# Six-axis pick and place arm for rented carton lines

**Who needs it, and why**
- A rental firm lends handling arms to warehouses for busy seasons. Units change site several times a year, run long shifts under new operators, and do get crashed.
- It needs a floor-standing six-axis arm, complete with carton gripper and floor frame.
- Volume: 1,000 a year.

**The work**
- 45 kg at the tool flange, gripper included. Centre of gravity up to 300 mm beyond the flange and 150 mm off its axis.
- Reach 2,606 mm, from the base's upright axis to the wrist centre.
- ±180° at the base.
- At least 150°/s on the three large axes and 200°/s on the wrist axes.
- Returns to a taught point within ±0.5 mm.
- Tool flange to ISO 9409-1-100-6-M8.

**The cartons**
- Up to 35 kg, with flat tops from 350 × 250 mm, set down touching their neighbours.
- Stay held with a third of the gripping face uncovered, and when the power fails.
- Let go within 0.5 s.

**The site**
- Whole unit at most 900 kg. Its standing parts fit a floor space of 1.6 × 1.6 m.
- Carried by a forklift with tines 150 × 50 mm, set 1,000 mm across their outer edges.
- Held down by M16 floor anchors.
- Runs from the firm's control cabinets: 200 V, 2.5 kW on average. Compressed air at 6 bar is on site.
- Dust and splashing water: IP54.

**Crashes and repairs**
- If a large axis runs away at full speed, load and reach, the main structure survives and the unit is repaired on site.
- Any motor can be changed on site without taking a joint apart.

## Design

**What the brief loads**

1. **Static moments come first.** I estimate 120 kg for the upper arm, 66 for the elbow, 26 for the forearm and 9 for the wrist head. Stretched level, the shoulder (J2) holds (120 × 0.55 + 66 × 1.15 + 26 × 1.9 + 9 × 2.46 + 45 × 2.95) × 9.81 ≈ 3,400 N m. By the same sum the elbow (J3) holds about 1,100 N m. The load lies √(475² + 150²) = 498 mm from the wrist centre, so J4 and J5 hold 45 × 9.81 × 0.498 = 220 N m, plus about 9 for the head. J6 holds 45 × 9.81 × 0.15 = 66 N m.

**Reaching 2,606 mm without a counterweight**

2. **Link lengths.** The shoulder stands 150 mm ahead of J1, the upper arm is 1,150 long, and the forearm is 1,295 long and 170 above the elbow axis: 150 + 1,150 + √(1,295² + 170²) = 2,606 mm.

3. **The shoulder motor carries the weight.** A counterweight 0.5 m behind the shoulder would need 3,400 / 9.81 / 0.5 ≈ 690 kg, which breaks the 900 kg limit.

4. **The upper arm stands beside the turret.** The forearm stays in the plane of J1. Each large reducer's own main bearings carry its joint.

5. **The wrist motors sit behind the elbow.** Moving the J5 and J6 motors (4.6 kg each) to the wrist adds 9.2 × 1.31 × 9.81 = 118 N m at J3, leaving 2% of its rating, and takes their wires across J4. Two nested tubes, 28/22 and 18/9 mm, drive the wrist instead.

**Torque at each axis**

6. **Cycloidal reducers on all six axes**, for stiffness and small backlash. J1, J3 and J4 are hollow.

| Axis | Needs, N m | Rated / peak, N m | Motor × ratio | Speed |
|---|---|---|---|---|
| J1 | acceleration | 2,600 / 6,500 | 30 N m × 111 | 180°/s |
| J2 | 3,400 | 3,700 / 8,500 | 38 × 129 | 180°/s |
| J3 | 1,100 | 1,240 / 3,100 | 12 × 129 | 180°/s |
| J4 | 230 | 260 / 650 | 4 × 82 | 250°/s |
| J5 | 230 | 245 / 610 | 4 × 80 | 250°/s |
| J6 | 66 | 170 / 430 | 4 × 61.5 | 360°/s |

The fastest large motor turns at 129 × 30 = 3,870 rpm, within its 4,000. The J4 bearings take 1,660 N m of tilt, and 3,320 for a moment, which covers J3's peak.

7. **The wrist's gearing.** Mitre gears turn the corners, shims set their mesh, and spur gears carry J6 round the head. The smallest necks, 9.2 mm on the shafts at both ends of the J6 tube, see 430 / 30.75 / 0.75 ≈ 19 N m at an assumed 75% efficiency. That is 122 MPa of torsion, so the stub at the elbow is quenched and tempered 42CrMo4 and the bevel pinion at the wrist is case-hardened. If the aluminium forearm warms by 40 K, it outgrows the steel tubes by 11 × 10⁻⁶ × 900 × 40 = 0.4 mm. The wrist splines therefore slide.

**A structure that survives a crash**

8. **Iron near the floor, aluminium from the elbow on.** The base is cast iron; turret and upper arm are ductile iron. Taken as a box of 188 × 110 × 10 mm, the arm's waist sees up to 114 kN × 0.216 m / 270 cm³ = 91 MPa while J2's stop crushes, or rather more with its round corners. Elbow, forearm and wrist are A356. The forearm's root, 126/110 mm, sees up to 47 kN × 0.11 m / 82 cm³ = 63 MPa while J3's stop crushes.

9. **Stops that crush.** At J1 and J3 a dog or pin pushes a sliding block against a steel tube; the block's travel allows the full turn. At J2 a lug meets a steel ring. This lug reaches 45° round the shoulder, so that its front flank meets the front ring 3° past J2's 90°. Its overhang, taken as 54 × 100 mm, sees up to 114 kN × (28 mm / 49 cm³ + 31 mm / 90 cm³ + 1 / 54 cm²) ≈ 125 MPa. Estimated capacities are 85 kN × 56 mm = 4.8 kJ, 114 kN × 41 mm = 4.7 kJ and 47 kN × 28 mm = 1.3 kJ. The run-aways are estimated at 4.4, 4.5 and 1.0 kJ. The crushed piece is replaced.

10. **Legs under the bed.** Without legs, J2's 8.5 kN m would press one cross rail down and lift the other by 8.5 / 0.5 = 17 kN, in the middle of their 1,240 mm span, and the arm would sway with them. Four legs at the bed's corners take it to the floor. With the arm over one corner, the two anchors of the opposite leg each hold up to 8.5 / 0.78 / 2 = 5.4 kN. While J2's stop crushes, the moment is 114 kN × 0.216 m = 25 kN m, so the anchors have to be chosen for 16 kN each. Two tubes, 238 × 88 mm inside, run right through the frame between the legs and take the tines. Short pockets at the sides would save 2.4 × 31 = 74 kg, but the unit would tip off tines less than 1.4 m long.

**Gripping cartons that touch**

11. **Suction from above.** Side clamps need gaps between cartons. A few large cups would lose much of their grip whenever one hung over an edge. A foam pad with 28 cells on one chamber loses only the open cells, and a 0.6 mm hole per cell limits their leak. A cell holds 1,000 mm² × 0.05 N/mm² = 50 N. With 10 open, 18 hold 900 N against 343 N of weight, and the leak of 10 × 2.7 = 27 l/min is within the ejector's 36. A carton's edge along the pad can cut into a second row and open 14: they leak 38 l/min, so the vacuum sags slightly, and the other 14 hold a little under 700 N. Its suction valve is open without power.

**Leads through turning joints**

12. **Cables run on the axes.** They pass pipes through J1 and J3 and enter the arm on the J2 axis, where an outside loop would snag. Clamps on both sides of each joint spread the twist. Each motor has its own leads, so there is no junction inside. Hose and gripper lead pass outside the wrist.

**Making 1,000 a year**

- Housings: sand cast, because cored hollow shapes suit this volume. They have 1.5° of draft in general, 3 mm of stock on machined faces, and walls of 12 mm in the base, 10 in the arm, 8 in the forearm and 5 in most hoods.
- Gears: 16MnCr5, cut, case-hardened and ground.
- Cable pipes, cartridges and tool flange: C45, turned.
- Flat covers and most plates: laser cut. Gaskets: die cut.
- Frame: sawn hollow section and plate, welded.
- Vacuum chamber: an extrusion.
- Bought: motors with brakes and encoders, reducers, bearings, seals, connectors, ejector, relief valve.

**Assembly and service**

1. Weld the frame. Join base, J1 reducer and turret, lay the harness through the base, and bolt them to the bed.
2. Add the J1 motor, J2 reducer, stop rings, upper arm and J2 motor.
3. Build the elbow on a bench, then hang it on the arm.
4. Fit drive tubes, forearm and wrist motors. Set the wrist's gears on a bench and plug the wrist on.
5. Thread the harness on up the arm, plug in the motors and close the covers.
6. Fit the gripper, grease, and master the axes at their zero marks.

For service, each motor comes off by its flange screws once its plugs, and the hood if it has one, are off. The arm must be propped or slung first, wherever it has stopped, as the brake leaves with the motor: J2 can drop with 3,400 N m and J3 with 1,100.

**Check against the brief**

- Payload and load position: by my estimates the ratings cover the static torques, but J2 has only 8% in hand and J5 6%, so the links have to be weighed before this counts as met. The tilt ratings of the reducers other than J4's are still to be confirmed.
- Reach: met, 2,606 mm.
- Base turn: met, ±180°. Speeds: met with the suction off, but for J2 and J3 raising their full load: 180°/s on the large axes, 250 and 360°/s on the wrist. Raising the full load at full stretch and speed takes 3,400 × 3.14 ≈ 10,700 W at J2, about twice its motor's 5.5 kW rating, and the 150°/s asked for still takes 8,900 W. J3 likewise takes 3,500 and 2,900 W from a motor rated at 2.5 kW. The motors' torque curves have to show that they can, before a test.
- ±0.5 mm: to be tested. J1's spur pair gives 0.2 / 114 / 35 × 2,606 = 0.13 mm of play.
- Tool flange: met, six M8 on a 100 mm circle round a 63 mm recess.
- Carton weight and size: met with the carton hanging; the pad is 307 × 200 mm and the gripper under 9 kg. The gripper is 269 mm long, so a 35 kg carton more than about 120 mm high puts the centre of gravity beyond the 300 mm limit and must not be turned level.
- A third uncovered: missed for wide, heavy cartons. The straight pull is enough, but with the pad open along its long side, 35 kg in a carton 350 mm across tips about its edge with 343 × 0.175 = 60 N m, and 14 cells resist with 700 × 0.073 = 51. The pad must be larger, its size to be worked out for the widest carton, which the firm has to name. Power failure: missed once the air runs out. As a compressor stops with the power, the ejector needs an air receiver with a check valve, its size to be worked out from the ejector's air use and from how long a carton must hang, which the firm has to say.
- Letting go: with every cell covered the vacuum would reach −0.75 bar, from which 2.0 l of air at 200 l/min takes 0.6 s. A relief valve on the chamber therefore stops it at −0.5 bar. From −0.5 bar, 1.3 l takes 0.4 s, but the cells lag behind the chamber, as they fill through their 0.6 mm holes; to be tested.
- Mass: 838 kg as drawn. That leaves 62 kg for the air receiver, a higher frame and a larger pad, which are still to be weighed.
- Floor space: met, 1.44 × 1.44 m. Forks: met with the arm turned along the frame, as tines 1 m long reach 1.0 − 0.72 = 0.28 m past its middle. Anchors: M16 fit the 17.5 mm holes, but each site's floor has to be shown to hold the 16 kN on each.
- Supply: 200 V met, and 6 bar, for which the ejector is made; 2.5 kW average to be tested.
- Long shifts: the lives of reducers, gears and bearings are still to be worked out from the firm's cycle.
- IP54: gaskets, O-rings and seals are in place, except at the encoders' battery case, which needs gaskets under its foot and lid, and under the base, which needs sealant on the bed plate; to be tested.
- Run-away: missed if the drive pushes on or J2 runs forward at full stretch, else to be tested. J2's ring has only 4% in hand. Forward, it is crushed between 93° and 104°, but at full stretch a gripper held straight out meets the floor at about 102°: 2,900 × sin 12° + 154 × cos 12° = 753 mm, and the shoulder is 750 up. Hanging square to the arm, as it carries cartons, the gripper meets the floor at about 97°, and at 104° it would reach 2,610 × sin 14° + 444 × cos 14° = 1,062 mm down. To clear the empty gripper, the frame must therefore be at least 1,062 − 750 = 312 mm higher; the height that a carton needs has to be worked out. The estimates count on the drive being cut at the stop: pushing on at peak torque, it would add 0.8 to 1.6 kJ, more than any of the stops has in hand. Longer stops have no room: against the drive's 28 kN, J3's tube would have to crush by 1,000 / (47 − 28) = 53 mm, and it is 45 long. The cabinet must therefore cut the drive before an axis meets its stop, by a monitor apart from the axis control; its delay is to be tested. J1's stop slows the arm by about 21 rad/s², so the payload alone bends J4's bearings with 45 × 21 × 3.1 × 1.5 ≈ 4,400 N m. That is above their 3,320, and this reducer may have to be replaced too. Either that is shown to be possible on site, or a stronger one must be chosen.
- Motor change: met, as the pinions, 48 to 78 mm across, come out through the holes behind the motors' pilots, which are 54 to 96 mm wide.

**Trade-offs I accept**

- On this low frame J2 turns forward to 90° only. At 113° the elbow would be down to 750 − 1,150 × sin 23° − 137 = 164 mm, and meet a corner of the frame, 160 high. Crushing takes 41 / 216 rad = 11° and the stop lies 3° past the range, so 113 − 11 − 3 = 99° would be the most. With 90° the arm ends at 104°, where the elbow's motor hood, 260 mm from its axis, clears the frame too, by 750 − 1,150 × sin 14° − 260 − 160 = 52 mm. This costs low reach. With the forearm folded back, the wrist motors' hood, about 314 mm from that axis, would just hit the frame, so the higher frame is needed there too.
- J4 to J6 have no hard stops and rely on the controller. The separate monitor must watch them too, as an overrun would pull on the hose.
- Sideways, only friction holds the carton, so loaded moves run below full speed. The firm has still to say whether its speeds are meant with a carton on. Whenever the suction is on, the controller must cap acceleration as well as speed, at values tested with the brakes falling in at full stretch.
- The hose outside the wrist can be caught and needs checking. If it tears, a carton can fall, so the arm needs a fence whose gate stops it.

**Falling cartons and run-aways**

The model that follows has neither the air receiver nor the higher frame nor the larger pad yet, and the firm has still to agree to the monitor in its cabinets. All four hold up its release.

design.py (build123d, millimetres) builds the pieces and their assembly, and ends with product, the parts list, where each made piece names the folder of its shop programs. Its other words: bodies: what moves as one, the first standing still; joins: how the copies of a body hold; joints: a tree, each at 0 in the pose drawn; holds_by: the pair that keeps a setting, or hand, or load; flexible: thin and springy; stops: copies that meet at the end of a range; couples: gears, screws, belts and cables; followers: pushed along until they touch; cables: drawn only; order: each copy with the way it comes from, and how far; show: about six seconds of the product at work; stands: false if it is held, hung or bolted down; mounted: what a wall, door or bench holds; pushed: stays until it is moved on; in_place: wound, tied or threaded where it sits; yearly: how many are made in a year; spec: the ratings, loads, sizes and flows of such a product; drives: what moves each axis; tools: tool points with their payload; tolerances: datums, sizes and fits that matter, by piece. Part 1 of 6:

FILE: design.py
"""Six-axis pick and place robot arm, 45 kg at 2,606 mm, with its vacuum gripper and floor frame.

Each link has its own frame: X forward, Y to the robot's left, Z up. Round pieces stand on their Z axis.
"""
import functools
import math
from bisect import bisect
from dataclasses import dataclass
from itertools import accumulate
from typing import NamedTuple

from build123d import *


SUB = Mode.SUBTRACT
PITCH = {3: 0.5, 4: 0.7, 5: 0.8, 6: 1, 8: 1.25, 10: 1.5, 12: 1.75, 16: 2, 20: 2.5}
STOCK = 3  # left on a cast face that is machined
DRAFT = 1.5
SLIP = 0.04  # a pilot or a hub's seat is this much under its bore
BORED, MILLED = 100, 0.06  # a seat too large for the boring head is milled, and this much wider
TIGHT, PRESS = 0.009, 0.02  # interference of small bearing seats (k5, N7), and of large ones and dowels
LINER_PRESS = 0.1  # and of the plastic liners in the hardened pipes
BREAK = 0.5  # chamfer on turned edges, round the bed plate and at the mouths of seats
EDGE_BREAK = 0.3  # off the open cut edges of castings, and of plates too large to tumble
LEAD_IN, LEAD_ANGLE = 2, 30  # the cone at the mouth of a seat that an O-ring or a lip seal is pushed into
BACKLASH, BEVEL_BACKLASH, MAIN_BACKLASH = 0.04, 0.07, 0.1  # off each tooth's thickness: the wrist's spur gears, its bevel gears, and at J1 and J3


class Cut(NamedTuple):
    """A machined feature on the face that looks along way, at level. Spots are in the two other coordinates."""
    kind: str  # face, seat (a fit), recess, drill, tap, ream, slot (for a pin), track (a groove), or behind: the back of a flange, in to d
    way: str
    level: float
    spots: list  # for a face: the circles that its outline runs round; for a track: its floor; for a slot: the centres of its two ends
    d: float = 0
    depth: float = 0
    over: float = 0  # it starts this far above the face
    pitch: float = 0  # of a fine thread
    frame: Location = Location()
    lead: float = 0  # length of a seat's lead-in for a seal


class Round(NamedTuple):
    """A turned shape from z = start. Each step is (d, to z), or (d, d at its end, to z) for a cone."""
    start: float
    outside: tuple
    inside: tuple = ()


class Spur(NamedTuple):
    module: float
    teeth: int
    z0: float
    z1: float
    backlash: float = BACKLASH


class Clip(NamedTuple):
    """A P-clip's bore, and how far that lies beside its screw and above its seat."""
    d: float
    reach: float
    rise: float


class Key(NamedTuple):
    """DIN 6885 A, with the depths of its ways in shaft and hub."""
    w: float
    h: float
    length: float
    in_shaft: float
    in_hub: float


class Plug(NamedTuple):
    """A motor's plug: its diameter, the direction of its socket, and how far along the cap that stands, as a share."""
    d: float
    way: float
    share: float


class Motor(NamedTuple):
    """Flange face on z = 0, shaft toward +z."""
    square: float
    body: float
    cap_d: float
    cap: float
    pilot: float
    circle: float
    screw: int
    flange: float
    shaft: float
    shoulder: float
    reach: float
    end_screw: int
    key: Key
    socket: float  # a plug goes on by half of this
    plugs: tuple  # power, encoder


@dataclass(frozen=True, eq=False)
class Reducer:
    """Carrier face on z = 0, the rest toward -z. front and seat: the two faces of the case's rim."""
    rim: float
    front: float
    seat: float
    pilot: float
    length: float
    case_holes: list
    case_screw: int
    grip: float
    carrier: float
    spigot: float
    carrier_holes: list
    carrier_screw: int
    hub: float
    bore: float
    tail: float
    case_dowel: tuple
    case_dowels: list
    carrier_dowel: tuple
    carrier_dowels: list
    zero: float  # where the zero mark stands on the rim
    outlet: float = None  # and where the grease comes out, behind the main bearings


def polar(r, angle, centre=(0, 0)):
    return centre[0] + r * math.cos(math.radians(angle)), centre[1] + r * math.sin(math.radians(angle))


def circle(d, count, centre=(0, 0), first=None):
    """A bolt circle; it straddles the X axis unless first gives an angle."""
    return [polar(d / 2, (180 / count if first is None else first) + 360 * k / count, centre) for k in range(count)]


def moved(spots, by):
    return [(a + by[0], b + by[1], *rest) for a, b, *rest in spots]


def swung(spots, angle, to):
    return [(*polar(b, angle + 90, polar(a, angle, to)), *rest) for a, b, *rest in spots]


def mirrored(spots):
    """The same spots, seen from the mating face."""
    return [(a, -b) for a, b in spots]


def oblong(a0, a1, b0, b1, r):
    """A rectangle with round corners, as the circles that an outline runs round."""
    return [(a1 - r, b0 + r, r), (a1 - r, b1 - r, r), (a0 + r, b1 - r, r), (a0 + r, b0 + r, r)]


def inset(circles, by):
    return [(a, b, r - by) for a, b, r in circles]


def corners(a, b):
    return [(a, b), (-a, b), (-a, -b), (a, -b)]


CENTRE = [(0, 0)]

# Axes
SHOULDER = (150, 565)  # J2: ahead of J1, above the foot
UPPER_ARM = 1150
ELBOW_OFFSET = 170
FOREARM = 1295
FLANGE = 175
J1_ANGLE, J2_ANGLE, J3_ANGLE = -12, 0, 29
J5_ANGLE, J6_ANGLE = 90 - J2_ANGLE - J3_ANGLE, J1_ANGLE

# Floor frame
RAIL_W, RAIL_H, RAIL_WALL, RAIL_R = 80, 60, 6, 9
FRAME_X0, FRAME_X1, FRAME_Y = -1020, 330, 700
FOOT_W, FOOT_H, FOOT_L, FOOT_X = 250, 100, 1440, (-790, 60)  # the fork tubes pass between the bed's legs
FOOT_HOLES = [Cut("drill", "-Z", -FOOT_H / 2, corners(FRAME_Y - RAIL_W / 2, 95), 17.5, RAIL_WALL)]  # for M16 floor anchors
CROSS_X = (FRAME_X0 + RAIL_W / 2, -210, FRAME_X1 - RAIL_W / 2)
SIDE_RAIL, CROSS_RAIL, MID_RAIL = FRAME_X1 - FRAME_X0, 2 * (FRAME_Y - RAIL_W), CROSS_X[1] - CROSS_X[0] - RAIL_W
BED_T, BED = 25.4, oblong(-322, 264, -275, 275, 20)
FOOT_LEVEL = FOOT_H + RAIL_H + BED_T
# A leg at each corner of the bed takes the robot's tilting moment straight to the floor, by two M16 anchors
LEGS = [(x, y) for x in CROSS_X[1:] for y in (-300, 300)]
SOLE_T, SOLE, SOLE_HOLES = 15.88, oblong(-85, 85, -55, 55, 8), [([(-60, 0), (60, 0)], 17.5)]
LEG_L = FOOT_H - SOLE_T
RAIL_PLUG_HEAD, RAIL_PLUG_DEEP, RAIL_PLUG_WALL, RAIL_PLUG_RIB, RAIL_PLUG_RIBS = 4, 17, 1.6, 1.2, (4, 8, 12, 16)  # plugs cover the side rails' sawn ends

# Standard parts
KEY_10, KEY_8, KEY_5, KEY_4 = Key(10, 8, 32, 5, 3.3), Key(8, 7, 20, 4, 3.3), Key(5, 5, 16, 3, 2.3), Key(4, 4, 16, 2.5, 1.8)
CAP_HEAD = {3: (5.5, 2.5), 4: (7, 3), 5: (8.5, 4), 6: (10, 5), 8: (13, 6), 10: (16, 8), 12: (18, 10), 16: (24, 14), 20: (30, 17)}  # ISO 4762: head, key
WASHER = {6: (6.4, 18, 4), 8: (8.4, 30, 4), 12: (13, 37, 5)}  # hardened shaft end washers
CIRCLIP = {12: (11.5, 1, 3.3, 1.8), 25: (23.9, 1.2, 4.4, 3)}  # DIN 471: groove, thickness, lug, width
B6001, B6005, B6801, B6805, B6812 = (12, 28, 8), (25, 47, 12), (12, 21, 5), (25, 37, 7), (60, 78, 10)
NEEDLE, SHIM_12, SHIM_25 = (12, 16, 10), (12, 18, 0.5), (25, 35, 0.5)  # HK1210; DIN 988
THRUST_SHIM = (12, 18, 1.5)  # DIN 988; with the forearm raised, it backs both drive tubes on the motor plate's bearing
DOWEL_5, DOWEL_6, DOWEL_10, DOWEL_SLIP = (5, 12), (6, 16), (10, 20), 0.03  # ISO 8734
SLOT_PLAY = 0.1  # a dowel's slot lets it stand nearer or further by this share of its diameter
PIN_ZONE, WIDE_ZONE = 0.06, 0.11  # position tolerance of pin holes; the wider one is for the jig-drilled bed plate
SEAL_J1, SEAL_J3, SEAL_STUB, SEAL_PINION = (60, 80, 8), (50, 72, 8), (30, 40, 7), (25, 47, 7)  # DIN 3760
SEAL_J5, SEAL_J6 = (60, 72, 4), (12, 16, 3)  # narrow, without a spring
CORD, GLAND_W, GLAND_H = 2, 2.8, 1.55  # O-rings and their face grooves
PILOT_GROOVE, PILOT_GROOVE_IN = 3, 10  # the groove round a reducer's pilot: less in diameter, and at most this far from its end
GASKET_T, GASKET_GAP = 1, 0.8
TRUNK_CLIP, WIDE_CLIP, CLIP_FOOT = Clip(25, 22.5, 14.5), Clip(40, 30, 22), 2
FIXTURE_HOLE, BUNG_L = 6.6, 8
GREASE_WAY, GREASE_PLUG_L = 5, 8
MARK_D, MARK_DEPTH = 3, 1.5  # two such marks stand in line at each axis's zero; they tell the motor's turn, and its encoder the rest

M40_PLUG, MAIN_ENCODER_PLUG = Plug(46, 50, 0.5), Plug(17, 135, 0.74)  # servo connectors of size M40 carry 70 A and take cores of 6 mm2
MAIN_MOTOR = Motor(174, 200, 100, 50, 114.3, 200, 12, 18, 32, 6, 48, 12, KEY_10, 26, (M40_PLUG, MAIN_ENCODER_PLUG))
SHOULDER_MOTOR = MAIN_MOTOR._replace(body=250, plugs=(M40_PLUG._replace(way=45), MAIN_ENCODER_PLUG._replace(way=90)))
ELBOW_MOTOR = Motor(130, 185, 76, 42, 110, 145, 8, 14, 24, 6, 34, 8, KEY_8, 20, (Plug(20, 0, 0.28), Plug(13, 0, 0.74)))
WRIST_MOTOR = Motor(90, 155, 56, 40, 70, 100, 6, 10.5, 14, 4, 26, 6, KEY_5, 17, (Plug(17, 0, 0.28), Plug(11, 0, 0.74)))
PLUG_LATCH, ANGLE_REACH, ANGLE_BACK, ANGLE_DROP, ANGLE_BOOT = 0.4, 33, 17, 45, 26  # the motors' plugs latch on a bead; J1's power plug is angled
CLUSTERS = circle(200, 3, first=30)  # the three groups of screws in the shoulder's hub
SPIGOT = 4  # height of each carrier's spigot
R1 = Reducer(370, 7, 70, 310, 100, circle(342, 16), 12, 34, 260, 130, circle(210, 12), 12, 110, 64, 6, DOWEL_10, [(171, 0)], DOWEL_10, [(105, 0)], -135, 90)
R2 = Reducer(330, 8, 62, 284, 112, circle(306, 16), 12, 32, 268, 110, [s for c in CLUSTERS for s in circle(42, 5, c, 90)], 12, 56, 32, 49, DOWEL_10, [(153, 0)], DOWEL_10, [(0, 100)], 0, 45)
R3 = Reducer(270, 4, 36, 220, 65, circle(246, 16, first=0), 10, 19, 190, 110, circle(156, 12), 10, 92, 54, 6, DOWEL_10, circle(246, 16)[:1], DOWEL_10, [(78, 0)], 180, 180 + 180 / 16)
R4 = Reducer(162, 4, 46, 124, 70, circle(143, 12), 8, 26, 112, 70, circle(96, 12), 8, 64, 40, 61, DOWEL_6, [(71.5, 0)], DOWEL_6, [(48, 0)], 180, -90)
RW = Reducer(133, 20, 38, 113, 46, [spot for k, spot in enumerate(circle(123, 16, first=0)) if k % 4], 5, 18, 94, 56, circle(78, 8, first=7.5), 6, 24, 12, 0,
             DOWEL_5, [(0, -61.5)], DOWEL_6, [polar(39, 30)], 90)
RW_THROUGH, RW_GRIP, RW_SEAL = circle(78, 8), 30, 87  # the screws of J5's carrier pass through it, so its O-ring lies outside them
J5_DOWELS = circle(78, 2, first=0)  # they share J5's torque with those screws

# Gears
J1_WHEEL, J1_PINION = Spur(3, 76, 0, 25, MAIN_BACKLASH), Spur(3, 24, 36, 64, MAIN_BACKLASH)
J3_WHEEL, J3_PINION = Spur(2.5, 66, 0, 20, MAIN_BACKLASH), Spur(2.5, 24, 26, 48, MAIN_BACKLASH)
J4_WHEEL, LINE_WHEEL = Spur(2, 44, 8, 20), Spur(2, 44, 6, 18)
J4_PINION, J5_PINION, J6_PINION = (Spur(2, 22, z - 14, z) for z in (77, 61, 38))
CROSS_GEAR, IDLER, SIDE_GEAR = Spur(1.5, 40, 8, 18), Spur(1.5, 22, 0, 10), Spur(1.5, 30, 8, 18)
HUB = 18  # length of the small wheels' hubs
BEVEL_MODULE, BEVEL_FACE, BEVEL_TIP, BEVEL_ROOT = 3, 7, 0.8, 1
BIG_BEVEL, SMALL_BEVEL = 17, 12
SPLINE_MODULE, SPLINE_PLAY, SPLINE_L, SPLINE_NECK, J5_SPLINE, J6_SPLINE = 0.5, 0.02, 22, 6, 47, 21  # involute splines; the hob runs out in the neck
J1_GEAR_HOLES, J3_GEAR_HOLES, J4_GEAR_HOLES = circle(88, 6), circle(74, 6), circle(52, 6)
GEAR_PILOT, GEAR_GRIP = 3, 10


def apart(a, b):
    return a.module * (a.teeth + b.teeth) / 2


# Base
BASE_REAR, BASE_FRONT, BASE_HALF, BASE_SIDE, BASE_TOP, BASE_WALL = -315, 235, 267.5, 88, 156, 12
J1_LEVEL, BASE_DECK, BASE_LUG, BASE_BACK = 165, 132, 36, -310
BASE_MIDDLE = ((BASE_REAR + BASE_FRONT) / 2, 0)
ANCHORS = moved(corners(220, 220), BASE_MIDDLE)  # four M20
BASE_DOWELS = moved([(-195, 250), (195, 250)], BASE_MIDDLE)
RIB_T, RING_R, RING_LEVEL, RIB_ENDS = 18, 125, 96, [*ANCHORS, (0, -260), (0, 260)]  # ribs from a ring under the J1 seat to the bolts and the sides
SKIRT_HOLE_R, SKIRT_HOLE_WAYS = 205, (45, 135, -45)
ROOF_HOLES, SKIRT_HOLES = corners(170, 80), [polar(SKIRT_HOLE_R, a) for a in SKIRT_HOLE_WAYS]  # the castings are screwed down by these
DRILL_BOSS_R, SKIRT_BOSS_LEVEL = 9, 268  # where the skin slopes, the drill starts on a flat boss
BOX_DEPTH, PANEL_T = 72, 4.76
BOX = [(220, 22, 18), (220, 76, 18), (143, 130, 18), (-143, 130, 18), (-220, 76, 18), (-220, 22, 18)]
BOX_SCREWS = [(y, z) for y in (-135, 135) for z in (18, 134)]
POWER_INLET, SIGNAL_INLET, AIR_INLET, EARTH, BOARD_AT = (-15, 68), (88, 68), (104, 108), (44, 116), (160, 75)  # on the panel
INLET_D, INLET_HOLES = 40, corners(20, 20)
POWER_FLANGE, POWER_WINDOW, POWER_HOLES = oblong(-70, 70, -21.5, 21.5, 4), oblong(-54, 54, -17.5, 17.5, 3), corners(65, 16)  # bulkhead housing, size 24 B
INLET_BACK, BASE_EARTH = 18, (-140, 76)
BOX_EARTH, BOX_EARTH_LEVEL = (216, 50), 27  # on a lug inside the box
HARNESS_Z, BASE_CLIP = 68, (-200, WIDE_CLIP.reach)
BOARD_W, BOARD_H, BOARD_R, BOARD_T, BOARD_HOLES, BOARD_PLUG, STANDOFF = 60, 44, 2, 1.6, corners(25, 17), 18, 10  # encoder battery board
BATTERY, BATTERY_LEVEL = (-283, 0), 159
# The J1 stop: the turret's dog pushes a slider along a trough, which allows a whole turn, and then against a tube.
# The tube bears the drive's 30 kN. A run-away at full load, reach and speed brings 4.4 kJ; the tube folds at 85 kN over 56 mm (4.8 kJ), and is replaced.
# Its heel holds it in the middle of the trough, which leaves room for folds 36 across
CRUSH_D, CRUSH_BORE, CRUSH_L, CRUSH_STROKE, HEEL_D, HEEL_L = 28, 23, 96, 56, 39, 10
SLIDER_L, SLIDER_H, SLIDER_TRAVEL, NOSE_L, NOSE_W = 60, 80, 41, 36, 18
TROUGH_X, TROUGH_W, TROUGH_FLOOR, TROUGH_WALL, TROUGH_END, TROUGH_COVER_T = 223, 40, 144, 14, 24, 9.53
TROUGH_HALF, TROUGH_TOP, TROUGH_SIDE = SLIDER_TRAVEL + SLIDER_L / 2 + CRUSH_L, TROUGH_FLOOR + HEEL_D + 0.4, TROUGH_W / 2 + TROUGH_WALL
TROUGH_PAD = oblong(TROUGH_X - TROUGH_SIDE, TROUGH_X + TROUGH_SIDE, -TROUGH_HALF - TROUGH_END, TROUGH_HALF + TROUGH_END, 6)
TROUGH_SCREWS = [(TROUGH_X + side * (TROUGH_W + TROUGH_WALL) / 2, y) for side in (-1, 1) for y in (-TROUGH_HALF - 15, *range(-60, 61, 30), TROUGH_HALF + 15)]
TROUGH_DRAINS = [(side * (TROUGH_HALF - 50), TROUGH_FLOOR + 3.5) for side in (-1, 1)]
CRUSH_SCREWS = [(TROUGH_X, side * (TROUGH_HALF - 6)) for side in (-1, 1)]
BATTERY_SCREWS = moved([(0, -66), (0, 66)], BATTERY)
J1_PIPE_HOLES, J3_PIPE_HOLES, PIPE_FLANGE = circle(80, 4), circle(70, 4), 6

# Turret
SKIRT_R, SKIRT_LEVEL = 230, J1_LEVEL + R1.seat
J1_MOTOR_WAY, J1_MOTOR_LEVEL = 204, 332
J1_MOTOR = polar(apart(J1_WHEEL, J1_PINION), J1_MOTOR_WAY)
ARM_FACE = 120  # Y of the two carriers that the upper arm is screwed to
CHEEK_NEAR, CHEEK_FAR, TOWER_FAR, TOWER_EDGE = 55, 45, 190, 24
J2_SEAT, J2_MOTOR_FACE = ARM_FACE - R2.seat, -48
LID_SLOPE, LID_H, LID_GRIP = 15, 44, 20
LID = Pos(-25, 0, 612) * Rot(0, -LID_SLOPE, 0)
LID_SCREWS = [(x, y) for x in (-224, -14) for y in (14 - TOWER_FAR, CHEEK_NEAR - 14)]
# The J2 stops: a lug on the arm meets a steel ring whose heel stands against a cast ledge.
# The ring bears the drive's 39 kN. A run-away brings 3.8 kJ, and the arm's weight 0.7 more; the ring flattens at 114 kN over 41 mm (4.7 kJ), and is replaced
STOP_R, STOP_LUG_WAY, STOP_D, STOP_BORE, STOP_T, STOP_GRIP = 216, 75.5, 74, 49, 52, 35
STOP_HEEL = [(-44, 10, 10), (-44, -10, 10)]
STOP_SCREWS = [spot[:2] for spot in STOP_HEEL]
# The lug's front flank lies 45 degrees round from its rear one, and is hollowed to clear the J2 reducer
STOP_LUG = [*[(*polar(STOP_R + out, STOP_LUG_WAY - 45), 25) for out in (-10, 10)], *[(*polar(STOP_R + out, STOP_LUG_WAY), 25) for out in (10, -10)], (0, 0, -178)]
STOPS = [(way + side, polar(STOP_R, way, SHOULDER)) for way, side in ((184.5, -90), (-78.5, 90))]
DOG_X, DOG_T, DOG_SLOT, DOG_GRIP, DOG_SCREWS = -213, 25.4, 18, 50, [(0, 250), (0, 283)]  # the dog is let into a slot
ANNEX_FAR, GLANDS = 152, {32: (12, 368), 20: (12, 412)}  # split glands for the J2 motor's leads; the smaller one's hole passes the encoder plug
DUCT_FACE, DUCT_PLATE_T, DUCT_H, DUCT_GRIP = 237.5, 7.94, 58, 33
DUCT = [(205, 535, 62), (158, 562, 52), (-52, 362, 42), (-52, 345, 40), (50, 345, 40)]
DUCT_BOLTS = [(x, z) for x in (-58, 42) for z in (345, 372)]
DUCT_SCREWS = [(250, 535), (190, 588), (102, 561), (28, 483), (-62, 392), (-8, 320), (135, 397)]
DUCT_WINDOW, BUSH_D = oblong(-42, 26, 336, 392, 14), 62

# Upper arm: along it, back to front, inner to outer side, fullness, widest line
ARM_PARTING, ARM_WALL, ARM_PAD, ARM_LEDGE, ARM_STEP = 165, 10, 225, 200, 1016
ARM_ROWS = [(z, -half, half, inner, 222, (5, n), ARM_PARTING) for z, half, inner, n in (
    (-170, 170, 125, 6), (8, 170, 125, 6), (70, 159, 125, 6), (150, 132, 123, 5), (235, 110, 116, 4), (320, 100, 106, 3.5), (520, 95, 98, 3.2),
    (730, 94, 112, 3.5), (895, 95, 122, 4), (1000, 103, 125, 5), (1070, 119, 125, 6), (1145, 122, 125, 6), (1272, 122, 125, 6))]
ARM_ENDS = dict(start=(170, "z"), end=(122, "z"), at=Plane((0, 0, 0), (0, 0, 1), (0, 1, 0)))
ELBOW = (0, UPPER_ARM)
HUB_HOLES = corners(152, 44)
ARM_HOLES = [*HUB_HOLES, (-70, 1043), (70, 1043)]  # it is screwed down by these
WELL_FLOOR, CUP_FLOOR = 152, 140
ARM_CLIP_LEVEL, ARM_GUIDE_LEVEL, ARM_CLIP, ARM_GUIDE, ARM_EARTH = 157, 162, (TRUNK_CLIP.reach, 178), (WIDE_CLIP.reach, 1048), polar(58, -135, ELBOW)
# The J3 stop: a pin on the reducer's case pushes a slider along a track in the arm, which allows 446 degrees, and then against a tube.
# The tube bears the drive's 28 kN. A run-away brings 1 kJ; the tube folds at 47 kN over 28 mm (1.3 kJ), and is replaced.
# Its ends lie on ledges in a pocket, which leaves room for folds 26 across
TRACK_R, TRACK_W, TRACK_LEVEL, TRACK_FLOOR, PIN_TRACK_W, PIN_FLOOR = 110, 21, ARM_FACE + 4, 148, 17, 128
TRACK_WALL = [(104, 1164, 30), (-104, 1164, 30), (-102, 1110, 26), (-70, 1052, 42), (70, 1052, 42), (102, 1110, 26)]
CUP = [(*ELBOW, 92), (-60, 1054, 22), (60, 1054, 22)]
STOP_PIN, STOP_PIN_AT, STOP_PIN_OUT = (14, 32), polar(TRACK_R, -30), 11
J3_SLIDER_W, J3_SLIDER_H, J3_SLIDER_HALF, J3_SLIDER_R, J3_SLIDER_SWING = TRACK_W - 0.4, 31.4, 12, 2, 59
J3_CRUSH_D, J3_CRUSH_BORE, J3_CRUSH_L, J3_CRUSH_WAY, J3_FOLD = 20, 16, 45, 80, 4
J3_SLIDER_CORNER, TRACK_HALF = TRACK_R - J3_SLIDER_W / 2 + J3_SLIDER_R, J3_SLIDER_SWING + J3_SLIDER_HALF
J3_CRUSH_AXIS = TRACK_R - 0.5
J3_CRUSH_START = J3_SLIDER_R - J3_SLIDER_CORNER * math.sin(math.radians(J3_CRUSH_WAY - TRACK_HALF) + math.asin(J3_SLIDER_R / J3_SLIDER_CORNER))
LOW_COVER_T = 4.76
LOW_COVER = [(0, 0, 45), (40, -30, 10), (*CLUSTERS[0], -42), (66, 226, 14), (-66, 226, 14), (*CLUSTERS[1], -42), (-40, -30, 10)]
LOW_COVER_SCREWS = [(side * x, z) for x, z in ((65, 225), (46, 135), (37, 62), (40, -30)) for side in (1, -1)]  # the lower four
LOW_WINDOW = [(0, 0, 34), (88, 70, -60), (0, 175, 34), (-88, 70, -60)]
TOP_COVER, TOP_COVER_H, TOP_COVER_GRIP = [(0, UPPER_ARM, 120), (-84, 1045, 27), (84, 1045, 27)], 38, 20
TOP_COVER_SCREWS = [polar(105, 20, ELBOW), polar(105, 160, ELBOW), (-92, 1046), (92, 1046)]

# Elbow
LINE = (0, ELBOW_OFFSET)  # the forearm's axis, seen from the front
J3_MOTOR_WAY, DECK_FACE, J3_SEAT = 190, 4, ARM_FACE - R3.seat
J3_MOTOR = polar(apart(J3_WHEEL, J3_PINION), J3_MOTOR_WAY)
MOTOR_FACE, GEARBOX_BACK, GEARBOX_FRONT, J4_FACE = 40, 56, 135, 252
NOSE = J4_FACE - R4.seat
NOSE_RIBS, ELBOW_PAD = ((22, 91), (52, 79)), 305  # each rib: from the axis, and how far out
WRIST_MOTOR_WAYS = (225, 135, 45)  # J4, J5, J6
WRIST_MOTORS = [polar(apart(LINE_WHEEL, J4_PINION), a, LINE) for a in WRIST_MOTOR_WAYS]
WRIST_MOTOR_SCREWS = [spot for motor in WRIST_MOTORS for spot in circle(WRIST_MOTOR.circle, 4, motor) if math.dist(spot, LINE) > 30]  # the J6 bearing lies under the fourth
GEARBOX_TOP = [(62, 238, 46), (0, 240, 46), (-62, 238, 46)]
GEARBOX = [*GEARBOX_TOP, (-88, 92, 20), (0, 90, 20), (60, 92, 20), (88, 160, 20)]
PLATE = [(73, 243, 20), (-73, 243, 20), (-83, 87, 10), (-13, 87, 10), (5, 101, -8), (37, 120, 10), (56, 134, -8), (83, 152, 10)]
PLATE_SCREWS, PLATE_DOWELS, PLATE_GRIP = moved([(0, 82), (-82, 0), (82, -12), (34, -50)], LINE), moved([(-64, 0), (64, -14)], LINE), 9
HOOD_BACK, HOOD_WALL, HOOD_GRIP = -170, 5, 68
HOOD_SCREWS = [(36, 273), (-36, 273)]
DRUM_HOOD = [(10, 31, 37), (-203, 29, 39), (-155, -68, 42), (5, -55, 42)]
DECK = [(12, 31, 37), (-217, 27, 41), (-160, -76, 50), (0, -72, 49)]
DECK_T, DECK_TAP = 32, (-175, 50)
DRUM_HOOD_H, DRUM_HOOD_RIM, DRUM_HOOD_GRIP = 245, 8, 6.5
DRUM_HOOD_EAR, DRUM_HOOD_LUG, FLUTE_R = (41, 62), (-85, 70), 7  # a flute in the hood's top lets a key reach the lug's screw
DRUM_HOOD_FLANGE = [(*DRUM_HOOD_EAR, 8), *moved([(16, 7, -8), (0, 0, 8), (-16, 6, -8)], DRUM_HOOD_LUG), *DECK[1:]]
DRUM_HOOD_SCREWS = [DRUM_HOOD_EAR, DRUM_HOOD_LUG, (-247, 42), (-206, -75), (-100, -113), (30, -97)]  # all round the rim
# Each screw's seat is milled in from the rim's edge, out of this direction, and ends so far past the screw
SCREW_SEAT_D, SCREW_SEAT_WAYS, SCREW_SEAT_PAST = 50, (45, 90, 165, 205, 275, 300), 5.5
CLIP_SPACER, ELBOW_CLIP = 25, (TRUNK_CLIP.reach, -23)
BRACKET_T, BRACKET_W, BRACKET_L, BRACKET_FOOT, BRACKET_Z = 3.04, 60, 38, 38, -CLIP_SPACER - TRUNK_CLIP.rise
BRACKET_SCREWS = [(-16, -66), (16, -66)]
AIR_OUTLET, TOOL_SOCKET, AIR_OUTLET_X, TOOL_SOCKET_BACK = (-140, 4), (-140, -36), 44, 20
LEAD_SEAL, LEAD_SEAL_Z, LEAD_SEAL_T = oblong(-168, -110, -24, 0, 2), 61.5, 7
LEAD_Y, LEAD_XS, LEAD_DS = -7, ((-128, -158.5), (-136.5, -151.5), (-119.5, -144.5)), (7, 5)  # power and encoder lead of each wrist motor
WRIST_SOCKET_WAYS = (14, -33, -60)  # the motors' socket rings swivel; set so, their plugs lie side by side where a fourth motor would be

# Forearm and its drive line
COLLAR_D, COLLAR_END, COLLAR_WEB, ROOT_FLANGE = 158, 322, 18, 16
ROOT_D, TIP_D, FOREARM_WALL, ROOT_PILOT, ROOT_SPIGOT = 126, 110, 8, 120, 7
ROOT_HOLES, ROOT_DOWEL, TIP_HOLES, TIP_DOWEL = circle(142, 12), [(71, 0)], circle(122, 12), [(61, 0)]
NECK, NECK_FLANGE, NECK_FLANGE_D = 145, 13, 136  # from the wrist centre back to the forearm
FOREARM_L = FOREARM - NECK - COLLAR_END
J6_WHEEL_X, J5_WHEEL_X = 59, 82
TUBE_X, TUBE_END, TUBE_D, TUBE_BORE = 137, FOREARM - 111, 28, 22
SHAFT_X, SHAFT_END, SHAFT_D, SHAFT_BORE = 170, FOREARM - 145, 18, 9
GUIDE_IN, GUIDE_T = 12, 8  # a ring in the forearm's tip holds the tubes in line while the wrist is plugged on
STEADY_X, STEADY_L = 660, 20
FOREARM_SEATS, SEAT_LEVEL = (227, 566), 70  # for the user's equipment

# Wrist
BARREL_R, BARREL_HALF, CHEEK_IN, CHEEK_OUT = 48, 44, 47, 62
J5_SEAT = BARREL_HALF + RW.front
TOOL_T = 17
J6_FACE = FLANGE - TOOL_T
J6_SEAT = J6_FACE - RW.seat
SIDE_X, BEARING_Y, GEAR_Y = 80, 26, 64
NEAR_MESH, FAR_MESH = apart(CROSS_GEAR, IDLER), apart(SIDE_GEAR, IDLER)
IDLER_WAY = math.degrees(math.acos((NEAR_MESH**2 + SIDE_X**2 - FAR_MESH**2) / (2 * NEAR_MESH * SIDE_X)))
IDLER_AT = polar(NEAR_MESH, IDLER_WAY)
AXLE_SPIGOT, AXLE_IN = 10, 4
J5_SEAL_Y, J5_BEARING_Y = 47.2, 51.7
SIDE_WAY = math.degrees(math.atan2(-IDLER_AT[1], SIDE_X - IDLER_AT[0]))
CARTRIDGE_D, CARTRIDGE_HOLES = 42, circle(50, 4)
SLEEVE_D, SLEEVE_FLANGE, SLEEVE_HOLES, PINION_BEARINGS = 56, 80, circle(68, 4), (34, 78)
GEAR_COVER, GEAR_COVER_H, GEAR_COVER_GRIP = [(0, 0, 59), (73, 0, 46)], 40, 20
GEAR_COVER_SCREWS = [(-35, 35), (-35, -35), (60, 39), (60, -39)]
CAP_RIM, CAP_GREASE, COVER_GREASE = 15, (26, 0), (35, -15)
TOOL_HOLES, TOOL_DOWEL = circle(100, 6), [(50, 0)]  # ISO 9409-1-100-6-M8

# Gripper
POST_D, POST_L, POST_HOLES = 85, 138, circle(68, 4)
CARRIER_T, CARRIER = 12.7, oblong(-125, 125, -85, 85, 12)
SPACERS, SPACER_L = corners(105, 65), 40
CHAMBER_L, CHAMBER_W, CHAMBER_H, CHAMBER_ROOF, CHAMBER_WALL = 286, 200, 58, 10, 4
CHAMBER_TOP = POST_L + CARRIER_T + SPACER_L
END_T, END_X, END_SCREWS = 9.53, CHAMBER_L / 2 + GASKET_GAP, corners(91, 20)
FOAM_T, SUCTION = 20, [(x, y) for x in range(-120, 121, 40) for y in range(-60, 61, 40)]
FOAM_CELL, THROTTLE = 32, 0.6  # each cell holds 50 N at -0.5 bar; an uncovered one leaks 2.7 l/min, so the ejector keeps that vacuum with 13 open
EJECTOR, VACUUM_SWITCH, RELIEF_VALVE = (-60, 0), (-20, 70), (20, 70)
EJECTOR_AXIS, VALVE_SOCKET, SWITCH_SOCKET = 16, (-26, 42), (21, 12)


# ---------------------------------------------------------------- features

def point(way, level, a, b):
    return Vector({"X": (level, a, b), "Y": (a, level, b), "Z": (a, b, level)}[way[1]])


def sign(way):
    return 1 if way[0] == "+" else -1


def on(way, level, spot=(0, 0), turn=0):
    """The place on a face whose Z looks along way."""
    return Plane(point(way, level, *spot), point(way, 0, *polar(1, turn)), point(way, sign(way), 0, 0)).location


def arcs(circles):
    """Start, middle and end of each arc of a line that runs anticlockwise round circles; a negative radius is a hollow."""
    normals = [math.degrees(math.atan2(q[1] - p[1], q[0] - p[0]) - math.acos((p[2] - q[2]) / math.dist(p[:2], q[:2]))) for p, q in zip(circles, circles[1:] + circles[:1])]
    out = []
    for (a, b, r), came, goes in zip(circles, normals[-1:] + normals, normals):
        turn = (goes - came) % 360 - 360 * (r < 0)
        out.append([polar(r, came + turn * f, (a, b)) for f in (0, 0.5, 1)])
    return out


def outline(circles, way="+Z", level=0):
    if len(circles) == 1:
        return Face(Wire.make_circle(circles[0][2], Plane(on(way, level, circles[0][:2]))))
    bends = [[point(way, level, *p) for p in arc] for arc in arcs(circles)]
    return Face(Wire([e for p, q in zip(bends, bends[1:] + bends[:1]) for e in (Edge.make_three_point_arc(*p), Edge.make_line(p[2], q[0]))]))


def pad(circles, way, level, height, edge=0, draft=DRAFT):
    """An outline raised along way with draft, its far edge rounded."""
    top = level + sign(way) * height
    solid = Solid.make_loft([outline(circles, way, level).outer_wire(), outline(inset(circles, height * math.tan(math.radians(draft))), way, top).outer_wire()], True)
    if not edge:
        return solid
    return solid.fillet(edge, solid.faces().sort_by(Axis((0, 0, 0), point(way, sign(way), 0, 0)))[-1].edges())


def prism(circles, way, level, height, mode=Mode.ADD):
    extrude(outline(circles, way, level), height, point(way, sign(way), 0, 0), mode=mode)


def block(x0, x1, y0, y1, z0, z1):
    return Solid.make_box(x1 - x0, y1 - y0, z1 - z0, Plane((x0, y0, z0)))


def spun(points, at=Location()):
    """A solid of revolution from (r, z) or (r, z, radius of that corner)."""
    face = Face(Wire.make_polygon([(p[0], 0, p[1]) for p in points]))
    for r, z, blend in (p for p in points if len(p) == 3):
        face = face.fillet_2d(blend, [face.vertices().sort_by_distance((r, 0, z))[0]])
    return Solid.revolve(face, 360, Axis.Z).moved(at)


def rod(d, z0, z1, at=Location()):
    return Solid.make_cylinder(d / 2, z1 - z0, Plane((0, 0, z0))).moved(at)


def profile(shape):
    """The half section of a Round, with its square outer edges chamfered."""
    def side(steps):
        starts = [shape.start] + [step[-1] for step in steps]
        return [p for z, step in zip(starts, steps) for p in ((step[0] / 2, z), (step[-2] / 2, step[-1]))]
    ring = side(shape.outside) + side(shape.inside or [(0, shape.outside[-1][-1])])[::-1]
    ring = [Vector(p) for p, q in zip(ring, ring[1:] + ring[:1]) if math.dist(p, q) > 1e-6]
    out = []
    for before, p, after in zip(ring[-1:] + ring, ring, ring[1:] + ring[:1]):
        u, v = p - before, after - p
        square = p.X > 0 and min(u.length, v.length) > 2.4 * BREAK and u.normalized().cross(v.normalized()).Z > 0.999 and abs(u.X * u.Y) < 1e-6
        out += [p - u.normalized() * BREAK, p + v.normalized() * BREAK] if square else [p]
    return [(p.X, p.Y) for p in out]


def turned(shape):
    revolve(Face(Wire.make_polygon([(r, 0, z) for r, z in profile(shape)])), Axis.Z)


def tap_drill(cut):
    """Diameter and depth of the hole under a thread."""
    pitch = cut.pitch or PITCH[cut.d]
    return round(cut.d - pitch + 0.01, 1), cut.depth + 2 * pitch


def as_cut(cut):
    return round(cut.d + MILLED * (cut.kind == "seat" and cut.d > BORED), 3)


def flare(lead):
    """How much a lead-in widens its seat, a side."""
    return round(lead * math.tan(math.radians(LEAD_ANGLE)), 3)


def slot_outline(ends, r):
    return [(*end, r) for end in ends]


def machine(cuts):
    """Takes faces, seats and holes out of the part being built."""
    for cut in cuts:
        r = as_cut(cut) / 2
        if cut.kind == "face":
            tool = Solid.extrude(outline(cut.spots, cut.way, cut.level), point(cut.way, sign(cut.way) * (cut.over or 2 * STOCK), 0, 0))
            add(tool.moved(cut.frame), mode=SUB)
            continue
        if cut.kind == "track":
            extrude(on(cut.way, cut.level) * cut.spots[0], cut.over, point(cut.way, sign(cut.way), 0, 0), mode=SUB)
            continue
        if cut.kind == "behind":
            add(spun([(r, -cut.depth), (r + 30, -cut.depth), (r + 30, -cut.depth - 2 * STOCK), (r, -cut.depth - 2 * STOCK)], on(cut.way, cut.level)), mode=SUB)
            continue
        if cut.kind == "slot":
            for ends in cut.spots:
                prism(slot_outline(ends, r), cut.way, cut.level - sign(cut.way) * cut.depth, cut.depth, SUB)
                add(pad(slot_outline(ends, r - BREAK), cut.way, cut.level - sign(cut.way) * 2 * BREAK, 3 * BREAK, draft=-45), mode=SUB)
            continue
        wall = [(r, cut.over), (r, -cut.depth)]
        if cut.kind == "seat":
            wall = [(r + (flare(cut.lead) or BREAK), 0), (r, -(cut.lead or BREAK)), (r, -cut.depth)]
        if cut.kind == "tap":
            core, deep = tap_drill(cut)
            wall += [(core / 2, -cut.depth), (core / 2, -deep)]
        tool = spun([(0, wall[0][1]), *wall, (0, wall[-1][1])])
        add([tool.moved(cut.frame * on(cut.way, cut.level, spot)) for spot in cut.spots], mode=SUB)


def clear(d):
    """ISO 273 clearance hole."""
    return {3: 3.4, 4: 4.5, 5: 5.5, 6: 6.6, 8: 9, 10: 11, 12: 13.5, 16: 17.5, 20: 22}[d]


def sunk(way, level, spots, screw, height, grip):
    """Counterbored holes through height, with grip left under each head."""
    return [Cut("recess", way, level, spots, CAP_HEAD[screw][0] + 1.5, height - grip), Cut("drill", way, level - sign(way) * (height - grip), spots, clear(screw), grip)]


def gland(way, level, spots, d):
    """The recess at a bore's mouth in which a flange squeezes an O-ring."""
    return Cut("recess", way, level, spots, d + 2 * GLAND_W, GLAND_H)


def port(way, level, spots, through):
    """M10 x 1 for a grease nipple, a plug or an air fitting, with its passage."""
    return [Cut("drill", way, level, spots, 9, through, 1), Cut("tap", way, level, spots, 10, 10, 1, 1)]


def dowelled(way, level, spots, dowel, tight=False):
    """Holes for dowels that stand half in each piece: pressed into one, sliding in the other"""
    d, length = dowel
    return Cut("ream", way, level, spots, d - PRESS if tight else d + DOWEL_SLIP, length / 2 + 1)


def slotted(way, level, spots, dowel, pivot=(0, 0)):
    """Slots for dowels that only set the angle. They point at the pivot: a pilot, or the first dowel"""
    d, length = dowel
    ends = [[polar(side * SLOT_PLAY * d, math.degrees(math.atan2(b - pivot[1], a - pivot[0])), (a, b)) for side in (-1, 1)] for a, b in spots]
    return Cut("slot", way, level, ends, d + SLIP, length / 2 + 1)


def zero_mark(way, level, spot):
    return Cut("drill", way, level, [spot], MARK_D, MARK_DEPTH, 2)


def tooth_half(module, teeth, r, backlash=BACKLASH):
    """Half the angle, in degrees, of a 20 degree involute tooth at radius r."""
    pressure = math.radians(20)
    here = math.acos(min(1, module * teeth / 2 * math.cos(pressure) / r))
    return math.degrees((math.pi / 2 - backlash / module) / teeth + math.tan(pressure) - pressure - math.tan(here) + here)


def spur_teeth(gear):
    """Cuts the gaps; a tooth stands on +X."""
    module, teeth = gear.module, gear.teeth
    pitch = module * teeth / 2
    root, tip = pitch - 1.25 * module, pitch + 1.1 * module
    foot = max(root, pitch * math.cos(math.radians(20)))
    at = lambda r, side: Vector(*polar(r, side * (180 / teeth - tooth_half(module, teeth, r, gear.backlash))), gear.z0)
    edges = [Edge.make_line(at(r, -1), at(r, 1)) for r in (root, tip)]
    for side in (-1, 1):
        edges.append(Edge.make_three_point_arc(at(foot, side), at(0.55 * foot + 0.45 * tip, side), at(tip, side)))
        if foot > root:
            edges.append(Edge.make_line(at(root, side), at(foot, side)))
    gap = Face(Wire(edges))
    extrude([gap.rotate(Axis.Z, (k + 0.5) * 360 / teeth) for k in range(teeth)], gear.z1 - gear.z0, (0, 0, 1), mode=SUB)


def spline(teeth, z):
    return Spur(SPLINE_MODULE, teeth, z, z + SPLINE_L, SPLINE_PLAY)


def spline_bore(teeth):
    """The section of a splined hole; a shaft's tooth lies in it on +X."""
    radii = [SPLINE_MODULE * (teeth / 2 + up) for up in (-1, 0, 1.25)]
    flanks = [[polar(r, k * 360 / teeth + side * tooth_half(SPLINE_MODULE, teeth, r, 0)) for r in radii[::-side]] for k in range(teeth) for side in (-1, 1)]
    return Face(Wire([e for p, q in zip(flanks, flanks[1:] + flanks[:1]) for e in (Edge.make_three_point_arc(*p), Edge.make_line(p[2], q[0]))]))


def on_cone(along, up):
    """(r, z) of a point along a mitre gear's pitch cone and up from it; the apex is the origin."""
    return (along + up) / math.sqrt(2), (along - up) / math.sqrt(2)


def bevel_gap(teeth):
    """One flank of the gap on +X, at the heel, from root to tip. All its lines run to the apex."""
    cone, virtual = BEVEL_MODULE * teeth / math.sqrt(2), teeth * math.sqrt(2)
    flank = []
    for up in (-BEVEL_ROOT, -0.5, -0.25, 0, 0.3, 0.6, BEVEL_TIP + 0.25):
        r = cone + up * BEVEL_MODULE
        high, wide = polar(r, 180 / virtual - tooth_half(BEVEL_MODULE, virtual, r, BEVEL_BACKLASH))
        x, z = on_cone(cone, high - cone)
        flank.append(Vector(x, wide, z))
    return flank


def bevel_blank(teeth, shaft, inside=()):
    """The cones of a mitre gear, with the steps of its shaft behind them."""
    cone = BEVEL_MODULE * teeth / math.sqrt(2)
    toe = 1 - BEVEL_FACE / cone
    (tip_r, tip_z), (heel_r, heel_z) = on_cone(cone, BEVEL_TIP * BEVEL_MODULE), on_cone(cone, -1.3 * BEVEL_MODULE)
    return Round(toe * tip_z, ((2 * toe * tip_r, 2 * tip_r, tip_z), (2 * tip_r, 2 * heel_r, heel_z), *shaft), inside)


def bevel_teeth(teeth):
    """Cuts the gaps; one lies on +X."""
    flank = bevel_gap(teeth)
    ring = flank + [Vector(p.X, -p.Y, p.Z) for p in reversed(flank)]
    gap = Solid.make_loft([Wire.make_polygon([p * f for p in ring]) for f in (0.5, 1.1)], True)
    add([gap.rotate(Axis.Z, k * 360 / teeth) for k in range(teeth)], mode=SUB)


def key_outline(key, z):
    reach = (key.length - key.w) / 2
    return [(0, z - reach, key.w / 2), (0, z + reach, key.w / 2)]


def key_seat(key, d, z):
    prism(key_outline(key, z), "+X", d / 2 - key.in_shaft, key.h, SUB)


def keyway(key, d, z0, z1):
    add(block(0, d / 2 + key.in_hub, -key.w / 2, key.w / 2, z0, z1), mode=SUB)


def section(x, y0, y1, z0, z1, n, mid, slope, side):
    """The outline across X at x: y0 to y1 wide at height mid, z0 to z1 high. n: 2 an ellipse, 3 full, 6 nearly square; (above, below) if they differ. Both halves lean in from mid by slope, the draft."""
    y, half, edges = (y0 + y1) / 2, (y1 - y0) / 2, []
    for high, power in zip((z1 - mid, z0 - mid), n if isinstance(n, tuple) else (n, n)):
        if abs(high) < 1e-6:
            edges.append(Edge.make_line((x, y1, mid), (x, y0, mid)))
            continue
        lean = min(slope * abs(high), 0.6 * half)
        turns = [k * math.pi / 400 for k in range(401)]
        rise = [abs(math.sin(t)) ** (2 / power) if 0 < k < 400 else 0 for k, t in enumerate(turns)]
        fine = [Vector(x, y + (half - lean * r) * math.copysign(abs(math.cos(t)) ** (2 / power), math.cos(t)), mid + high * r) for t, r in zip(turns, rise)]
        run = [0, *accumulate((b - a).length for a, b in zip(fine, fine[1:]))]
        spots = [(bisect(run, s := run[-1] * k / 12) - 1, s) for k in range(1, 12)]
        points = [fine[0], *(fine[i] + (fine[i + 1] - fine[i]) * ((s - run[i]) / (run[i + 1] - run[i])) for i, s in spots), fine[-1]]
        ways = [Vector(0, -lean, way * high).normalized() * (run[-1] / 12) for way in (1, -1)]
        edges.append(Edge.make_spline(points, ways, parameters=list(range(13)), scale=False))
    return Wire([edges[side < 0], Edge.make_line((x, y0, mid), (x, y1, mid))] if side else edges)


def rounded(s, depth, how):
    """Rows that close the end s over depth: a "dome", a barrel about "y" or "z" (which narrows at its tip, for draft), or "flat" with an edge of that radius."""
    x, y0, y1, z0, z1, n, mid = s
    y, out = (y0 + y1) / 2, []
    for f in (0.12, 0.2, 0.3, 0.4, 0.5, 0.6, 0.7, 0.8, 0.87, 0.93, 0.97, 0.99, 1):
        fy, fz = {"dome": (f, f), "y": (1, f), "z": (f, 1 - (1 - f) ** 4 * 1.3), "flat": (1, 1)}[how]
        edge = abs(depth) * (1 - f) * (how == "flat")
        out.append((x + depth * (1 - math.sqrt(1 - f * f)), y + (y0 - y) * fy + edge, y + (y1 - y) * fy - edge, mid + (z0 - mid) * fz + edge, mid + (z1 - mid) * fz - edge, n, mid))
    return out


def even(rows):
    """Rows at even steps, on curves that pass through the given ones and never overshoot them: a loft through uneven sections bulges."""
    flat = [(*r[:5], *(r[5] if isinstance(r[5], tuple) else (r[5], r[5])), r[6]) for r in rows]
    steps = [math.hypot(b[0] - a[0], max(abs(v - u) for u, v in zip(a[1:5], b[1:5]))) for a, b in zip(flat, flat[1:])]
    rates = [[(v - u) / h for u, v in zip(a, b)] for a, b, h in zip(flat, flat[1:], steps)]
    slopes = [rates[0], *([2 * p * q / (p + q) if p * q > 0 else 0 for p, q in zip(a, b)] for a, b in zip(rates, rates[1:])), rates[-1]]
    out, count = [], min(max(round(sum(steps) / 15), 20), 40)
    for i in range(count):
        s, k = i * sum(steps) / (count - 1), 0
        while k < len(steps) - 1 and s > steps[k]:
            s, k = s - steps[k], k + 1
        t, h = s / steps[k], steps[k]
        r = [(1 + 2 * t) * (1 - t) ** 2 * a + t * (1 - t) ** 2 * h * p + t * t * (3 - 2 * t) * b + t * t * (t - 1) * h * q for a, b, p, q in zip(flat[k], flat[k + 1], slopes[k], slopes[k + 1])]
        out.append((*r[:5], (r[5], r[6]), r[7]))
    return out


def laid(rows, wall, start, end, past):
    rows = [(*r[:5], r[5] if len(r) > 5 else 2.5, r[6] if len(r) > 6 else (r[3] + r[4]) / 2) for r in rows]
    if wall:
        slope = lambda k, i: (rows[min(k + 1, len(rows) - 1)][i] - rows[max(k - 1, 0)][i]) / (rows[min(k + 1, len(rows) - 1)][0] - rows[max(k - 1, 0)][0])
        rows = [(r[0], *(r[i] + wall * math.hypot(1, slope(k, i)) * (1 if i % 2 else -1) for i in range(1, 5)), *r[5:]) for k, r in enumerate(rows)]
    for way, how in ((1, start), (-1, end)):
        first, rest = (rows[0], rows[1:]) if way > 0 else (rows[-1], rows[-2::-1])
        first = (first[0] + way * (wall if how else -past * bool(wall)), *first[1:])
        rows = ((rounded(first, way * max(how[0] - wall, 1), how[1]) if how else [first]) + rest)[::way]
    return even(rows)


def body(rows, wall=0.0, start=None, end=None, side=0, past=1.0, draft=1.5, at=Plane.XY):
    """A smooth solid along X through rows (x, y0, y1, z0, z1, n, mid); n and mid may be left off; mid = z0 (a flat bottom) is for solid bodies with square or dome ends only.
    start, end: (depth, "dome", "y", "z" or "flat") closes that end inside the first or last x, round or with an edge radius, and the next row lies further in than depth; None cuts it square and leaves it open.
    With wall: the room inside, which runs past an open end. side: 1 or -1 gives only what lies above or below mid; a room then reaches 1 past it, so that a half shell is the one less the other. at: where X, Y and Z lie."""
    rows = [(*r[:6], r[6] - side * bool(wall)) for r in laid(rows, wall, start, end, past)]
    near = [(rows[max(k - 1, 0)], rows[min(k + 1, len(rows) - 1)]) for k in range(len(rows))]
    steep = [min(math.hypot(1, max(abs(b[1] - a[1]), abs(b[2] - a[2])) / (b[0] - a[0])), 4) for a, b in near]
    return Solid.make_loft([at * section(*r, math.tan(math.radians(draft)) * s, side) for r, s in zip(rows, steep)])

# ---------------------------------------------------------------- castings: skin, cored room, machining

def base_body(wall, z0):
    """Upright sides and sloping shoulders."""
    levels = ((z0, 0, 0, 0, 40), (BASE_SIDE - wall / 2, 2, 2, 2, 40), (BASE_TOP - wall, 3.5, 22, 90, 40))
    shell = Solid.make_loft([outline(inset(oblong(BASE_REAR + rear, BASE_FRONT - front, side - BASE_HALF, BASE_HALF - side, r), wall), "+Z", z).outer_wire() for z, rear, front, side, r in levels], True)
    return shell.fillet(8, shell.faces().sort_by(Axis.Z)[-1].edges())


@functools.cache
def base_skin():
    with BuildPart() as part:
        add(base_body(0, -STOCK))
        add(pad([(0, 0, 140)], "+Z", BASE_TOP - 2, J1_LEVEL + STOCK + 2 - BASE_TOP, draft=10))
        add(pad(moved(oblong(-24, 24, -78, 78, 10), BATTERY), "+Z", BASE_TOP - 2, BATTERY_LEVEL + STOCK + 2 - BASE_TOP, draft=10))
        add(pad(inset(TROUGH_PAD, -4), "+Z", -STOCK, TROUGH_TOP + 2 * STOCK, draft=1.2))
        add([pad([(*spot, 28)], "-Z", BASE_TOP, BASE_TOP - BASE_LUG - STOCK, 4, 2) for spot in ANCHORS], mode=SUB)
    return part.part


def base_rib(x, y):
    reach = math.hypot(x, y) - 10
    side = [(RING_R + 12, RING_LEVEL + 10, 10), (reach, 20, 10), (reach, BASE_TOP, 10), (RING_R + 12, BASE_TOP, 10)]
    return Rot(0, 0, math.degrees(math.atan2(y, x))) * both(side, RIB_T / 2, RIB_T / 2, 4, 0)


TROUGH_BAY = oblong(150, TROUGH_X + TROUGH_SIDE - 10, -140, 140, 10)


@functools.cache
def base_room():
    with BuildPart() as part:
        add(base_body(BASE_WALL, -10))
        add(pad(TROUGH_BAY, "+Z", -10, TROUGH_FLOOR - 6, 8, 1.2))
        add(pad(inset(TROUGH_PAD, -4), "-Z", BASE_TOP, BASE_TOP - TROUGH_FLOOR + 16, 6, 3), mode=SUB)
        add([pad(moved(oblong(-67, 67, -67, 67, 42), spot), "-Z", BASE_TOP, BASE_TOP + 20, draft=1) for spot in moved(corners(245, 245), BASE_MIDDLE)], mode=SUB)
        add(pad([(0, 0, 140)], "-Z", BASE_TOP, BASE_TOP - BASE_DECK + STOCK, draft=20), mode=SUB)
        add(spun([(RING_R - 3, BASE_TOP), (RING_R, RING_LEVEL - 2, 5), (RING_R + RIB_T + 2, RING_LEVEL - 2, 5), (RING_R + RIB_T + 4, BASE_DECK, 12), (RING_R + 85, BASE_TOP)]), mode=SUB)
        add([base_rib(*end) for end in RIB_ENDS], mode=SUB)
        add(pad([(*BASE_CLIP, 13)], "-Z", BASE_TOP, BASE_TOP - HARNESS_Z - WIDE_CLIP.rise, draft=3), mode=SUB)
        add([pad([(*spot, 12)], "+X", BASE_REAR + 5, 26, 3) for spot in (*BOX_SCREWS, BASE_EARTH)], mode=SUB)
        add(rod(SEAL_J1[0] - 2 * STOCK, 100, J1_LEVEL + 10))
        prism(oblong(-115, 115, 30, 118, 20), "+X", BASE_REAR - 6, 40)
    return part.part
